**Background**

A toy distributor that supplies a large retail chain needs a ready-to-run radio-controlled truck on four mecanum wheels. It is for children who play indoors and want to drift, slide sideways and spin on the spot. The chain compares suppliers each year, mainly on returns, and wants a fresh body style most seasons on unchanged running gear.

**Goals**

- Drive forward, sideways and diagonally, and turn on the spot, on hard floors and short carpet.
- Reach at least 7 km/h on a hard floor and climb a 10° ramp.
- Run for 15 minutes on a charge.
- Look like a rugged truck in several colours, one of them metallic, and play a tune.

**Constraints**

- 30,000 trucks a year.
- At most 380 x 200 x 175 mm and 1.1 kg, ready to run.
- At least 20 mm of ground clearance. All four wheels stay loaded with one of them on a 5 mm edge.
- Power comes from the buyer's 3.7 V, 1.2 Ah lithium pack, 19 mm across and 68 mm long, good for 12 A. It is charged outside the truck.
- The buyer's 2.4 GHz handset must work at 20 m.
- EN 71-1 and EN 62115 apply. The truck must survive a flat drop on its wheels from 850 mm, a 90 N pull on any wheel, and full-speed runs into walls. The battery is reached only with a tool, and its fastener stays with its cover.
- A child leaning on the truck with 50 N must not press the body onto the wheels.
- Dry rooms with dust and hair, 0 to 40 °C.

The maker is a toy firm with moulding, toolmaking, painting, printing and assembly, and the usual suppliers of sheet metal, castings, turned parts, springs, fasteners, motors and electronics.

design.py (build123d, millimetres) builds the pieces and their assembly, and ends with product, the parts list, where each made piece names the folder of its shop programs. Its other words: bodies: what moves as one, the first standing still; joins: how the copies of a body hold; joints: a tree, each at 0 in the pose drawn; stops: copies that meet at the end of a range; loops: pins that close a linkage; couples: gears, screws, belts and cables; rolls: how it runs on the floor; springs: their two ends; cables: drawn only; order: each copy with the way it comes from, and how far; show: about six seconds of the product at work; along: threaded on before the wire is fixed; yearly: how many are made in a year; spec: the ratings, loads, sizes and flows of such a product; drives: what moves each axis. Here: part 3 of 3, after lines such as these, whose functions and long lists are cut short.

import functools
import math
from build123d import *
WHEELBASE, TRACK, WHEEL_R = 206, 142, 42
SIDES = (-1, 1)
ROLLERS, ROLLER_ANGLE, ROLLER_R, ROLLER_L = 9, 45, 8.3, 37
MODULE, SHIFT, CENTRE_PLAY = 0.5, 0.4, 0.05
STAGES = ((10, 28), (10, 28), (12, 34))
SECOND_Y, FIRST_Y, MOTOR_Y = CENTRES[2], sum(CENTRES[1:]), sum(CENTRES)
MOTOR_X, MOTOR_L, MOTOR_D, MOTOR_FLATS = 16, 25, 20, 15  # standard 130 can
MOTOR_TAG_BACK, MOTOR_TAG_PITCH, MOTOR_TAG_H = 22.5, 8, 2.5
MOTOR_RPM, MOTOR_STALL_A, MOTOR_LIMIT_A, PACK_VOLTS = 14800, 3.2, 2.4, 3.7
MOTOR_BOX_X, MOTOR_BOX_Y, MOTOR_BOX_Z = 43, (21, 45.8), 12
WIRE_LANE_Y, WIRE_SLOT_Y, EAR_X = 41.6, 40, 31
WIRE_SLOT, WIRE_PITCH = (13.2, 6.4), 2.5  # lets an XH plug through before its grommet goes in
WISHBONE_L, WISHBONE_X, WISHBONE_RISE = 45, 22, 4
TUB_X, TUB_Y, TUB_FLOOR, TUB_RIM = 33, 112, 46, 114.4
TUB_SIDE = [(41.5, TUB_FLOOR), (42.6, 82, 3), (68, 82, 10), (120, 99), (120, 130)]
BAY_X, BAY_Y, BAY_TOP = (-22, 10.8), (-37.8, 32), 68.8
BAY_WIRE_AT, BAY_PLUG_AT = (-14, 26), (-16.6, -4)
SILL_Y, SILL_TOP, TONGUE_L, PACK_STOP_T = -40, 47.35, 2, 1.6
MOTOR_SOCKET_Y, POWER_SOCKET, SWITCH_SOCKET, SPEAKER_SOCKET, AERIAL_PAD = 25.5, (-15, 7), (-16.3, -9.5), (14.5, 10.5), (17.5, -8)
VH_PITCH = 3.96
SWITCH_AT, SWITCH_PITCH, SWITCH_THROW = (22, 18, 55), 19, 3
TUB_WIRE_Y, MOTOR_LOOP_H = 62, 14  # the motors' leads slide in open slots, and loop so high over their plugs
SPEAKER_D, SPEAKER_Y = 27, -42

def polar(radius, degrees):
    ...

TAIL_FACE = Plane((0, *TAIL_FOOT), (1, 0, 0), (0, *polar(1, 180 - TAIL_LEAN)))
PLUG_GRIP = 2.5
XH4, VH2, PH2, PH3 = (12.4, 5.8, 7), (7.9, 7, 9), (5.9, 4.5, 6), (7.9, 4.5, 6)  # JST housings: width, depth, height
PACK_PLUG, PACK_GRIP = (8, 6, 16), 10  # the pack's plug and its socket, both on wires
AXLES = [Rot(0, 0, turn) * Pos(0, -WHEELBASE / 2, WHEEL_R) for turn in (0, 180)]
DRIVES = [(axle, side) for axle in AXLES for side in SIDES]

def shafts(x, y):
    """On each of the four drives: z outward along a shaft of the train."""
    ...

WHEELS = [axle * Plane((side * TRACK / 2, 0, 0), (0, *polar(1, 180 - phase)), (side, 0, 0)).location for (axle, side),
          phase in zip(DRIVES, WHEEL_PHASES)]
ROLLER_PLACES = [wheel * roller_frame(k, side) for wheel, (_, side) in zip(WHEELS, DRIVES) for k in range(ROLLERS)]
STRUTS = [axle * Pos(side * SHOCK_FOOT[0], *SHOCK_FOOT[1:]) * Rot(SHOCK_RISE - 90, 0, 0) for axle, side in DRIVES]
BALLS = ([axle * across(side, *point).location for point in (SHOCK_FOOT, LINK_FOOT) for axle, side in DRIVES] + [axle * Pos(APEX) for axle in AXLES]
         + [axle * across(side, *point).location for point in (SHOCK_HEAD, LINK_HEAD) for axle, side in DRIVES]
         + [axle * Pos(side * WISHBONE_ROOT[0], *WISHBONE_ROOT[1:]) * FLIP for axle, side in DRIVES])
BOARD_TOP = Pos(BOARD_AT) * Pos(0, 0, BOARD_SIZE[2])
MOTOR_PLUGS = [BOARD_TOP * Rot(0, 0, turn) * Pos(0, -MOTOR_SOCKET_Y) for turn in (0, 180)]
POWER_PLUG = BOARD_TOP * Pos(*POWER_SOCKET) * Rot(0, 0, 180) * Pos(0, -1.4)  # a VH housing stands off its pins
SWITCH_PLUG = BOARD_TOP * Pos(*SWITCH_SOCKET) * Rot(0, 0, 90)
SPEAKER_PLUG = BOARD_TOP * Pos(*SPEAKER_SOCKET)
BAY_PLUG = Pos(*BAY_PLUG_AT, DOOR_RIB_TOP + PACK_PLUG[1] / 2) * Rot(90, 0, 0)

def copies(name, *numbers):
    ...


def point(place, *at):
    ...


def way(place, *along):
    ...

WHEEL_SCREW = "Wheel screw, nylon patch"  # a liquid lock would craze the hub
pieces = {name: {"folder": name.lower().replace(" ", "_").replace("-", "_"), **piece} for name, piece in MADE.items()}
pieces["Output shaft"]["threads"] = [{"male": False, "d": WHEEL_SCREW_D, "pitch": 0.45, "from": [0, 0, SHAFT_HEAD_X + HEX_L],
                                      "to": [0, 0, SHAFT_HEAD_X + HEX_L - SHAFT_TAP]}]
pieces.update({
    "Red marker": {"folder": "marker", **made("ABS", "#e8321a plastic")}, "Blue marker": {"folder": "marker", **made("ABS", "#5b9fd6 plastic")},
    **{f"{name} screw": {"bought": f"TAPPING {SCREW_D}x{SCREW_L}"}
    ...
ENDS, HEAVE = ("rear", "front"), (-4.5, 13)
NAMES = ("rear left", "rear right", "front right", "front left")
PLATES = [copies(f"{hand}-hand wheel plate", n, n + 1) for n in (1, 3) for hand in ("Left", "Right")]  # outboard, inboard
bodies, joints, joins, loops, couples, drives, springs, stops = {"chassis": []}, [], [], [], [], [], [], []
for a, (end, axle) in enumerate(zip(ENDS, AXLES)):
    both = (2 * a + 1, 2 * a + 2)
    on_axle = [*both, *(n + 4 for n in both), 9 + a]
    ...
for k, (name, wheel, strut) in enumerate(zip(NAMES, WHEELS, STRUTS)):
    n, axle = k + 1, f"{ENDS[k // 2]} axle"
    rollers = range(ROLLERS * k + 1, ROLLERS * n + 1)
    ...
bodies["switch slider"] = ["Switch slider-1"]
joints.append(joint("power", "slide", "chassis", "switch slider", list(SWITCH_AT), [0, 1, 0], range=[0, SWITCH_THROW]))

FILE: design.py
stops += [{"joint": "power", "at": at, "between": ["Switch slider-1", "Power switch-1"]} for at in (0, SWITCH_THROW)]
PLUGS = [("Motor", 1), ("Motor", 2), ("Power", 1), ("Switch", 1), ("Speaker", 1)]
# The plugs hold by their friction locks, and pull out by hand
joins += [*([f"{p} socket-{n}", "Receiver board-1", "solder"] for p, n in PLUGS),
          *([f"{p} plug-{n}", f"{p} socket-{n}", "press"] for p, n in PLUGS + [("Battery", 1)]),
          *([f"Wire grommet-{n}", wall, "snap"] for n, wall in enumerate(["Axle top-1", "Axle top-2", "Chassis tub-1"], 1)),
          ["Door insert-1", "Chassis tub-1", "press"],  # melted in; it is drawn at the size of its hole, without its knurl
          ["Speaker-1", "Chassis cover-1", "glue"],
          *([f"{colour} marker-{n}", "Deck-1", "glue"] for colour in ("Red", "Blue") for n in (1, 2)),
          *(join for n, hand in ((1, "Left"), (2, "Right"))
            for join in ([f"{hand} lamp bezel-1", "Tail panel-1", "glue"], [f"Lamp lens-{n}", f"{hand} lamp bezel-1", "glue"]))]

UP, DOWN = [0, 0, 1], [0, 0, -1]


def put(names, source=None, travel=20):
    return {"put": names, "from": source, "travel": travel} if source else {"put": names}


def group(name, *steps):
    return {"group": name, "steps": list(steps)}


def wheel_steps(k):
    n, out, inward = k + 1, way(WHEELS[k]), way(WHEELS[k], 0, 0, -1)
    rollers = range(ROLLERS * k + 1, ROLLERS * n + 1)
    pinned = [group(f"roller {r}", put([f"Roller core-{r}"]), put([f"Roller tread-{r}"], way(ROLLER_PLACES[r - 1]), 40),
                    put([f"Roller pin-{r}"], way(ROLLER_PLACES[r - 1]), 50)) for r in rollers]
    return [*pinned, group(f"wheel {n}", put([f"Hub cap-{n}"]), put(PLATES[k][:1], inward, 25), put([f"@roller {r}" for r in rollers], inward, 45),
                           put(PLATES[k][1:], inward, 30),
                           put([f"Wheel hub-{n}"], inward, 25), put(copies("Rim screw", 3 * n - 2, 3 * n - 1, 3 * n), inward, 30)),
            put([f"@wheel {n}"], out, 15), put([f"{WHEEL_SCREW}-{n}"], out, 40)]


def drive_groups(k):
    n, out, inward = k + 1, way(WHEELS[k]), way(WHEELS[k], 0, 0, -1)
    forward = way(AXLES[k // 2], 0, 1, 0)
    return [group(f"shaft {n}", put([f"Output shaft-{n}"]), put([f"Bush-{n + 4}"], inward, 45), put([f"Bush-{n}"], inward, 20),
                  put([f"Shaft clip-{n}"], way(shafts(0, 0)[k], -1, 0, 0), 10), put([f"Output gear-{n}"], inward, 12)),
            group(f"second {n}", put([f"Second gear-{n}"]), put([f"Second gear pin-{n}"], out, 30)),
            group(f"first {n}", put([f"First gear-{n}"]), put([f"First gear pin-{n}"], out, 20)),
            group(f"motor {n}", put([f"Motor-{n}", f"Motor rotor-{n}"]), put([f"Pinion-{n}"], inward, 8), put([f"Motor capacitor-{n}"], forward, 8))]


def pivot_steps(*numbers):
    """Each ball is stood in its boss and screwed down; the eyes snap on later."""
    return [put([f"Pivot {part}-{n}"], way(BALLS[n - 1]), 15) for n in numbers for part in ("ball", "screw")]


MESH_ROLL, MESH_SLOPE, MESH_DEPTH, DOOR_SWING = 12, 30, 1.3, 12


def mesh_step(a, part, y, count):
    """Both gears of a kind are brought into mesh with those already laid, and roll down on them into their seats."""
    return {"put": [f"@{part} {2 * a + n}" for n in (1, 2)],
            "turn": {"at": point(AXLES[a], 0, y + MODULE * count / 2, 0), "axis": way(AXLES[a], 1, 0, 0), "angle": MESH_ROLL},
            "path": [way(AXLES[a], 0, *polar(-MESH_DEPTH, MESH_SLOPE)), [0, 0, -30]]}


def axle_steps(a):
    """The top half lies open side up and takes the trains one shaft at a time.
    The motors come with their harness, whose plug passes the housing's slot before the grommet closes it, and then the tub's."""
    both, eyes = (2 * a + 1, 2 * a + 2), AXLES[a] * Rot(WISHBONE_RISE, 0, 0)
    return [*drive_groups(2 * a), *drive_groups(2 * a + 1),
            group(f"{ENDS[a]} axle", put([f"Axle top-{a + 1}"]), put([f"@motor {n}" for n in both], DOWN, 30),
                  *(mesh_step(a, part, y, count) for part, y, (_, count) in zip(("first", "second", "shaft"), (FIRST_Y, SECOND_Y, 0), STAGES)),
                  put([f"Axle bottom-{a + 1}"], DOWN, 20), put(copies("Axle screw", *range(6 * a + 1, 6 * a + 7)), DOWN, 30),
                  put([f"Wire grommet-{a + 1}"], UP, 8), *pivot_steps(*both, *(n + 4 for n in both), 9 + a),
                  put([f"Wishbone-{a + 1}"], way(eyes), 15)),
            {"put": [f"@{ENDS[a]} axle"], "path": [way(eyes, 0, 0, -8), [0, 0, -80]]}]


def suspension_steps(k):
    n, out, up = k + 1, way(WHEELS[k]), way(STRUTS[k])
    return [put([f"Link-{n}"], out, 30),
            group(f"strut {n}", put([f"Shock rod-{n}"]), put([f"Shock spring-{n}"], up, 35), put([f"Shock body-{n}"], up, 25),
                  put([f"Shock pin-{n}"], out, 12)), put([f"@strut {n}"], out, 30)]


behind, inside = way(TAIL_FACE.location), way(TAIL_FACE.location, 0, 0, -1)
order = [
    put(["Chassis tub-1"]), put(["Door insert-1"], UP, 70), *pivot_steps(*range(11, len(BALLS) + 1)), put(["Wire grommet-3"], UP, 50),
    put(["Power switch-1", "Switch slider-1"], UP, 75), put(copies("Switch screw", 1, 2), UP, 70),
    group("board", put(["Receiver board-1"]), put([f"{p} socket-{n}" for p, n in PLUGS], UP, 10)), put(["@board"], UP, 45),
    put(copies("Board screw", 1, 2), UP, 45),
    put(["Front guard-1"], DOWN, 70), put(copies("Guard screw", 1, 2, 3, 4), DOWN, 50),
    *axle_steps(0), *axle_steps(1), *(step for k in range(4) for step in suspension_steps(k)),
    put([f"{p} plug-{n}" for p, n in PLUGS], UP, 40),
    group("cover", put(["Chassis cover-1"]), put(["Speaker-1"], DOWN, 10)), put(["@cover"], UP, 15), put(copies("Cover screw", 1, 2, 3, 4), UP, 15),
    group("pack plug", put(["Battery socket-1"]), put(["Battery plug-1"], way(BAY_PLUG), 20)), put(["@pack plug", "Battery-1"], DOWN, 30),
    group("door", put(["Battery door-1"]), put(["Door screw-1"], DOWN, 15), put(["Door clip-1"], [0, 1, 0], 10)),
    {"put": ["@door"], "turn": {"at": [0, BAY_Y[0], SILL_TOP], "axis": [-1, 0, 0], "angle": DOOR_SWING},
     "path": [way(Rot(-DOOR_SWING, 0, 0), 0, TONGUE_L + 1, 0), [0, 0, -15]]},
    *(group(f"lamp {n}", put([f"{hand} lamp bezel-1"]), put([f"Lamp lens-{n}"], inside, 8)) for n, hand in ((1, "Left"), (2, "Right"))),
    group("tail", put(["Tail panel-1"]), put(["@lamp 1", "@lamp 2"], behind, 10)),
    group("body", put(["Deck-1"]), put(copies("Red marker", 1, 2) + copies("Blue marker", 1, 2), UP, 10), put(["@tail"], [0, -1, 0], 25),
          put(copies("Tail screw", 1, 2), DOWN, 40),
          put(["Canopy-1"], UP, 50), put(copies("Canopy screw", 1, 2, 3, 4), DOWN, 65), put(["Roof panel-1"], UP, 12), put(["Glazing-1"], DOWN, 45),
          put(copies("Roof screw", 1, 2), DOWN, 60), put(["Left side pod-1", "Right side pod-1"], DOWN, 45),
          put(copies("Pod screw", 1, 2, 3, 4), DOWN, 40)),
    put(["@body"], UP, 80), put(copies("Body screw", 1, 2, 3, 4), DOWN, 75),
    *(step for k in range(4) for step in wheel_steps(k)),
]

# Main rail: the pack's 3.7 V (protected, 12 A), on 20 AWG wire: pack - in-line plug and socket (10 A) - VH plug (10 A) - receiver board.
#   It carries 4.8 A mean, and 9.9 A at most, with all four motors at their limit and the speaker on.
# The power switch carries 0.4 mA, through a 3-pin PH plug: it works the board's main MOSFET (20 V, 3 mohm), which cuts all drives.
# Each motor has a MOSFET H-bridge (4 A, four gate signals with dead time) over a 50 mohm shunt, then an XH plug (3 A) and 22 AWG wires.
#   By the shunt the decoder limits it to 2.4 A at a start, a reversal or a stall, and stops it if it draws over 1.3 A for 2 s.
#   Red goes to every motor's plus tag and drives a right wheel forward and a left wheel back, on both axles; the decoder allows for it.
# Radio rail: 3.3 V at least, 20 mA, from a step-up converter that works down to 0.9 V, for the radio and decoder chip with its wire aerial.
# The speaker has a transistor, through a 2-pin PH plug.
# There are no encoders or brakes; the bridges brake by shorting their motors. The pack is taken out to be charged.
def wire(d, colour, *through):
    return {"d": d, "finish": f"{colour} plastic", "through": [[body, point(place, *at), way(place, *along)] for body, place, at, along in through]}


def motor_wire(k, pole):
    """From a motor's tag along the housing's channel, out at its top, and straight up through the wishbone and the tub's slot.
    The loop from there to its plug takes up the axle's travel."""
    (axle, side), body = DRIVES[k], f"{ENDS[k // 2]} axle"
    x, z, tub_y = side * WIRE_PITCH * (1 + pole / 2), pole * MOTOR_TAG_PITCH / 2, WHEELBASE / 2 - TUB_WIRE_Y
    plug_y, plug_z = point(axle.inverse() * MOTOR_PLUGS[k // 2], 0, 0, XH4[2] + PLUG_GRIP)[1:]
    return wire(1.6, "red" if pole * side < 0 else "blue",
                (body, axle, (side * (MOTOR_X + MOTOR_TAG_BACK - 1), MOTOR_Y + MOTOR_FLATS / 2 + MOTOR_TAG_H, z), (-side, 0.3, 0)),
                (body, axle, (side * 31, WIRE_LANE_Y, z), (-side, 0, 0)),
                (body, axle, (x + side * 7, WIRE_LANE_Y, z - 2 * (pole > 0)), (-side, 0, 0)),
                (body, axle, (x, WIRE_SLOT_Y, z / 2 + 6), UP), (body, axle, (x, WIRE_SLOT_Y, MOTOR_BOX_Z + 2), UP),
                ("chassis", axle, (x, tub_y, TUB_SIDE[1][1] - WHEEL_R), UP), ("chassis", axle, (x, tub_y, plug_z), UP),
                ("chassis", axle, (x, (tub_y + plug_y) / 2, plug_z + MOTOR_LOOP_H), (0, 1, 0)), ("chassis", axle, (x, plug_y, plug_z), DOWN))


def chassis_wire(d, colour, *through):
    return wire(d, colour, *(("chassis", Location(), at, along) for at, along in through))


def pack_wires(side, colour):
    """The pack's own lead and the truck's flying lead. Both are long enough for the plug and its socket to be parted outside the bay."""
    x, z, (slot_x, slot_y) = side * 1.5, point(BAY_PLUG)[2], BAY_WIRE_AT
    lane, slot_x, loop_y = BAY_PLUG_AT[0] + x, slot_x + WIRE_PITCH * (side / 2 - 1), BAY_PLUG_AT[1] - PACK_PLUG[2] - PACK_GRIP
    return [chassis_wire(1.8, colour, ((-8.2, 19 - x, 63.8), (-1, -0.3, 0.3)), ((lane + 1, 8, z + 11), (0, -1, 0)),
                         ((lane, loop_y, z + 11), (0, -1, 0)), ((lane, loop_y - 5.5, z + 5.5), DOWN), ((lane, loop_y, z), (0, 1, 0))),
            chassis_wire(1.8, colour, (point(BAY_PLUG, x, 0, 0), (0, 1, 0)), ((slot_x, slot_y - 7, z - 1), (0, 1, 0)), ((slot_x, slot_y, z + 6), UP),
                         ((slot_x, slot_y, 88), UP), ((lane, 13, 102), (0, -1, 0)),
                         (point(POWER_PLUG, -side * VH_PITCH / 2, 0, VH2[2] + PLUG_GRIP), DOWN))]


switch_top, aerial = SWITCH_AT[2] + 10, point(BOARD_TOP, *AERIAL_PAD, 0)
cables = [
    *(motor_wire(k, pole) for k in range(4) for pole in SIDES),
    *(cable for side, colour in ((1, "red"), (-1, "black")) for cable in pack_wires(side, colour)),
    *(chassis_wire(1, "orange", ((SWITCH_AT[0], SWITCH_AT[1] + lug, switch_top), UP), ((23, SWITCH_AT[1] + lug, 88), UP),
                   ((8, 6 + lug, 106), (-1, -0.7, 0)), (point(SWITCH_PLUG, pin, 0, PH3[2] + PLUG_GRIP), DOWN))
      for lug, pin in ((0, -2), (4.7, 2))),
    *(chassis_wire(1, colour, ((side * 2, SPEAKER_Y + 11.7, TUB_RIM - 3.2), (0, 1, -0.3)), ((3 + side, 12, 110), (0.2, 1, 0)),
                   ((18, 42 - side, 107), (1, 0, 0)), ((26 - side, 22, 104), (-0.3, -1, 0)),
                   (point(SPEAKER_PLUG, side, 0, PH2[2] + PLUG_GRIP), DOWN))
      for side, colour in ((1, "yellow"), (-1, "white"))),  # the loop lets the cover lie beside the tub
    chassis_wire(0.9, "grey", (aerial, UP), ((*aerial[:2], aerial[2] + 31), UP)),  # quarter-wave aerial; its end is free
]

product = {
    "name": "Radio-controlled toy truck on four mecanum wheels",
    "yearly": 30000,
    "pieces": pieces, "bodies": bodies, "joins": joins, "joints": joints, "loops": loops, "couples": couples, "stops": stops, "springs": springs,
    "drives": drives,
    # Each wheel is driven by itself: with diagonal pairs or the two sides opposed, the truck also slides sideways or spins
    "rolls": {"along": [0, 1, 0],
              "wheels": [[f"{name} wheel", *copies("Roller tread", *range(ROLLERS * k + 1, ROLLERS * (k + 1) + 1))] for k, name in enumerate(NAMES)]},
    "cables": cables, "order": order,
    "show": [{"move": {"power": SWITCH_THROW}, "seconds": 0.4}, {"move": {"roll": 350}, "seconds": 1.6},
             {"move": {f"roller {r}": 360 for r in range(1, len(ROLLER_PLACES) + 1)}, "seconds": 1, "steady": True},
             {"move": {"rear heave": 4, "rear roll.turn": 7, "front heave": 4, "front roll.turn": 7}, "seconds": 0.7},
             {"move": {"rear heave": 12, "rear roll.turn": 0, "front heave": 12, "front roll.turn": 0}, "seconds": 0.6},
             {"move": {"rear heave": 0, "front heave": 0}, "seconds": 0.4}, {"move": {"roll": 0}, "seconds": 1.4}],
    "spec": {"size": [180, 340, 158], "grams": 890, "volts": PACK_VOLTS, "run_hours": 0.25, "use": "toy"},
}
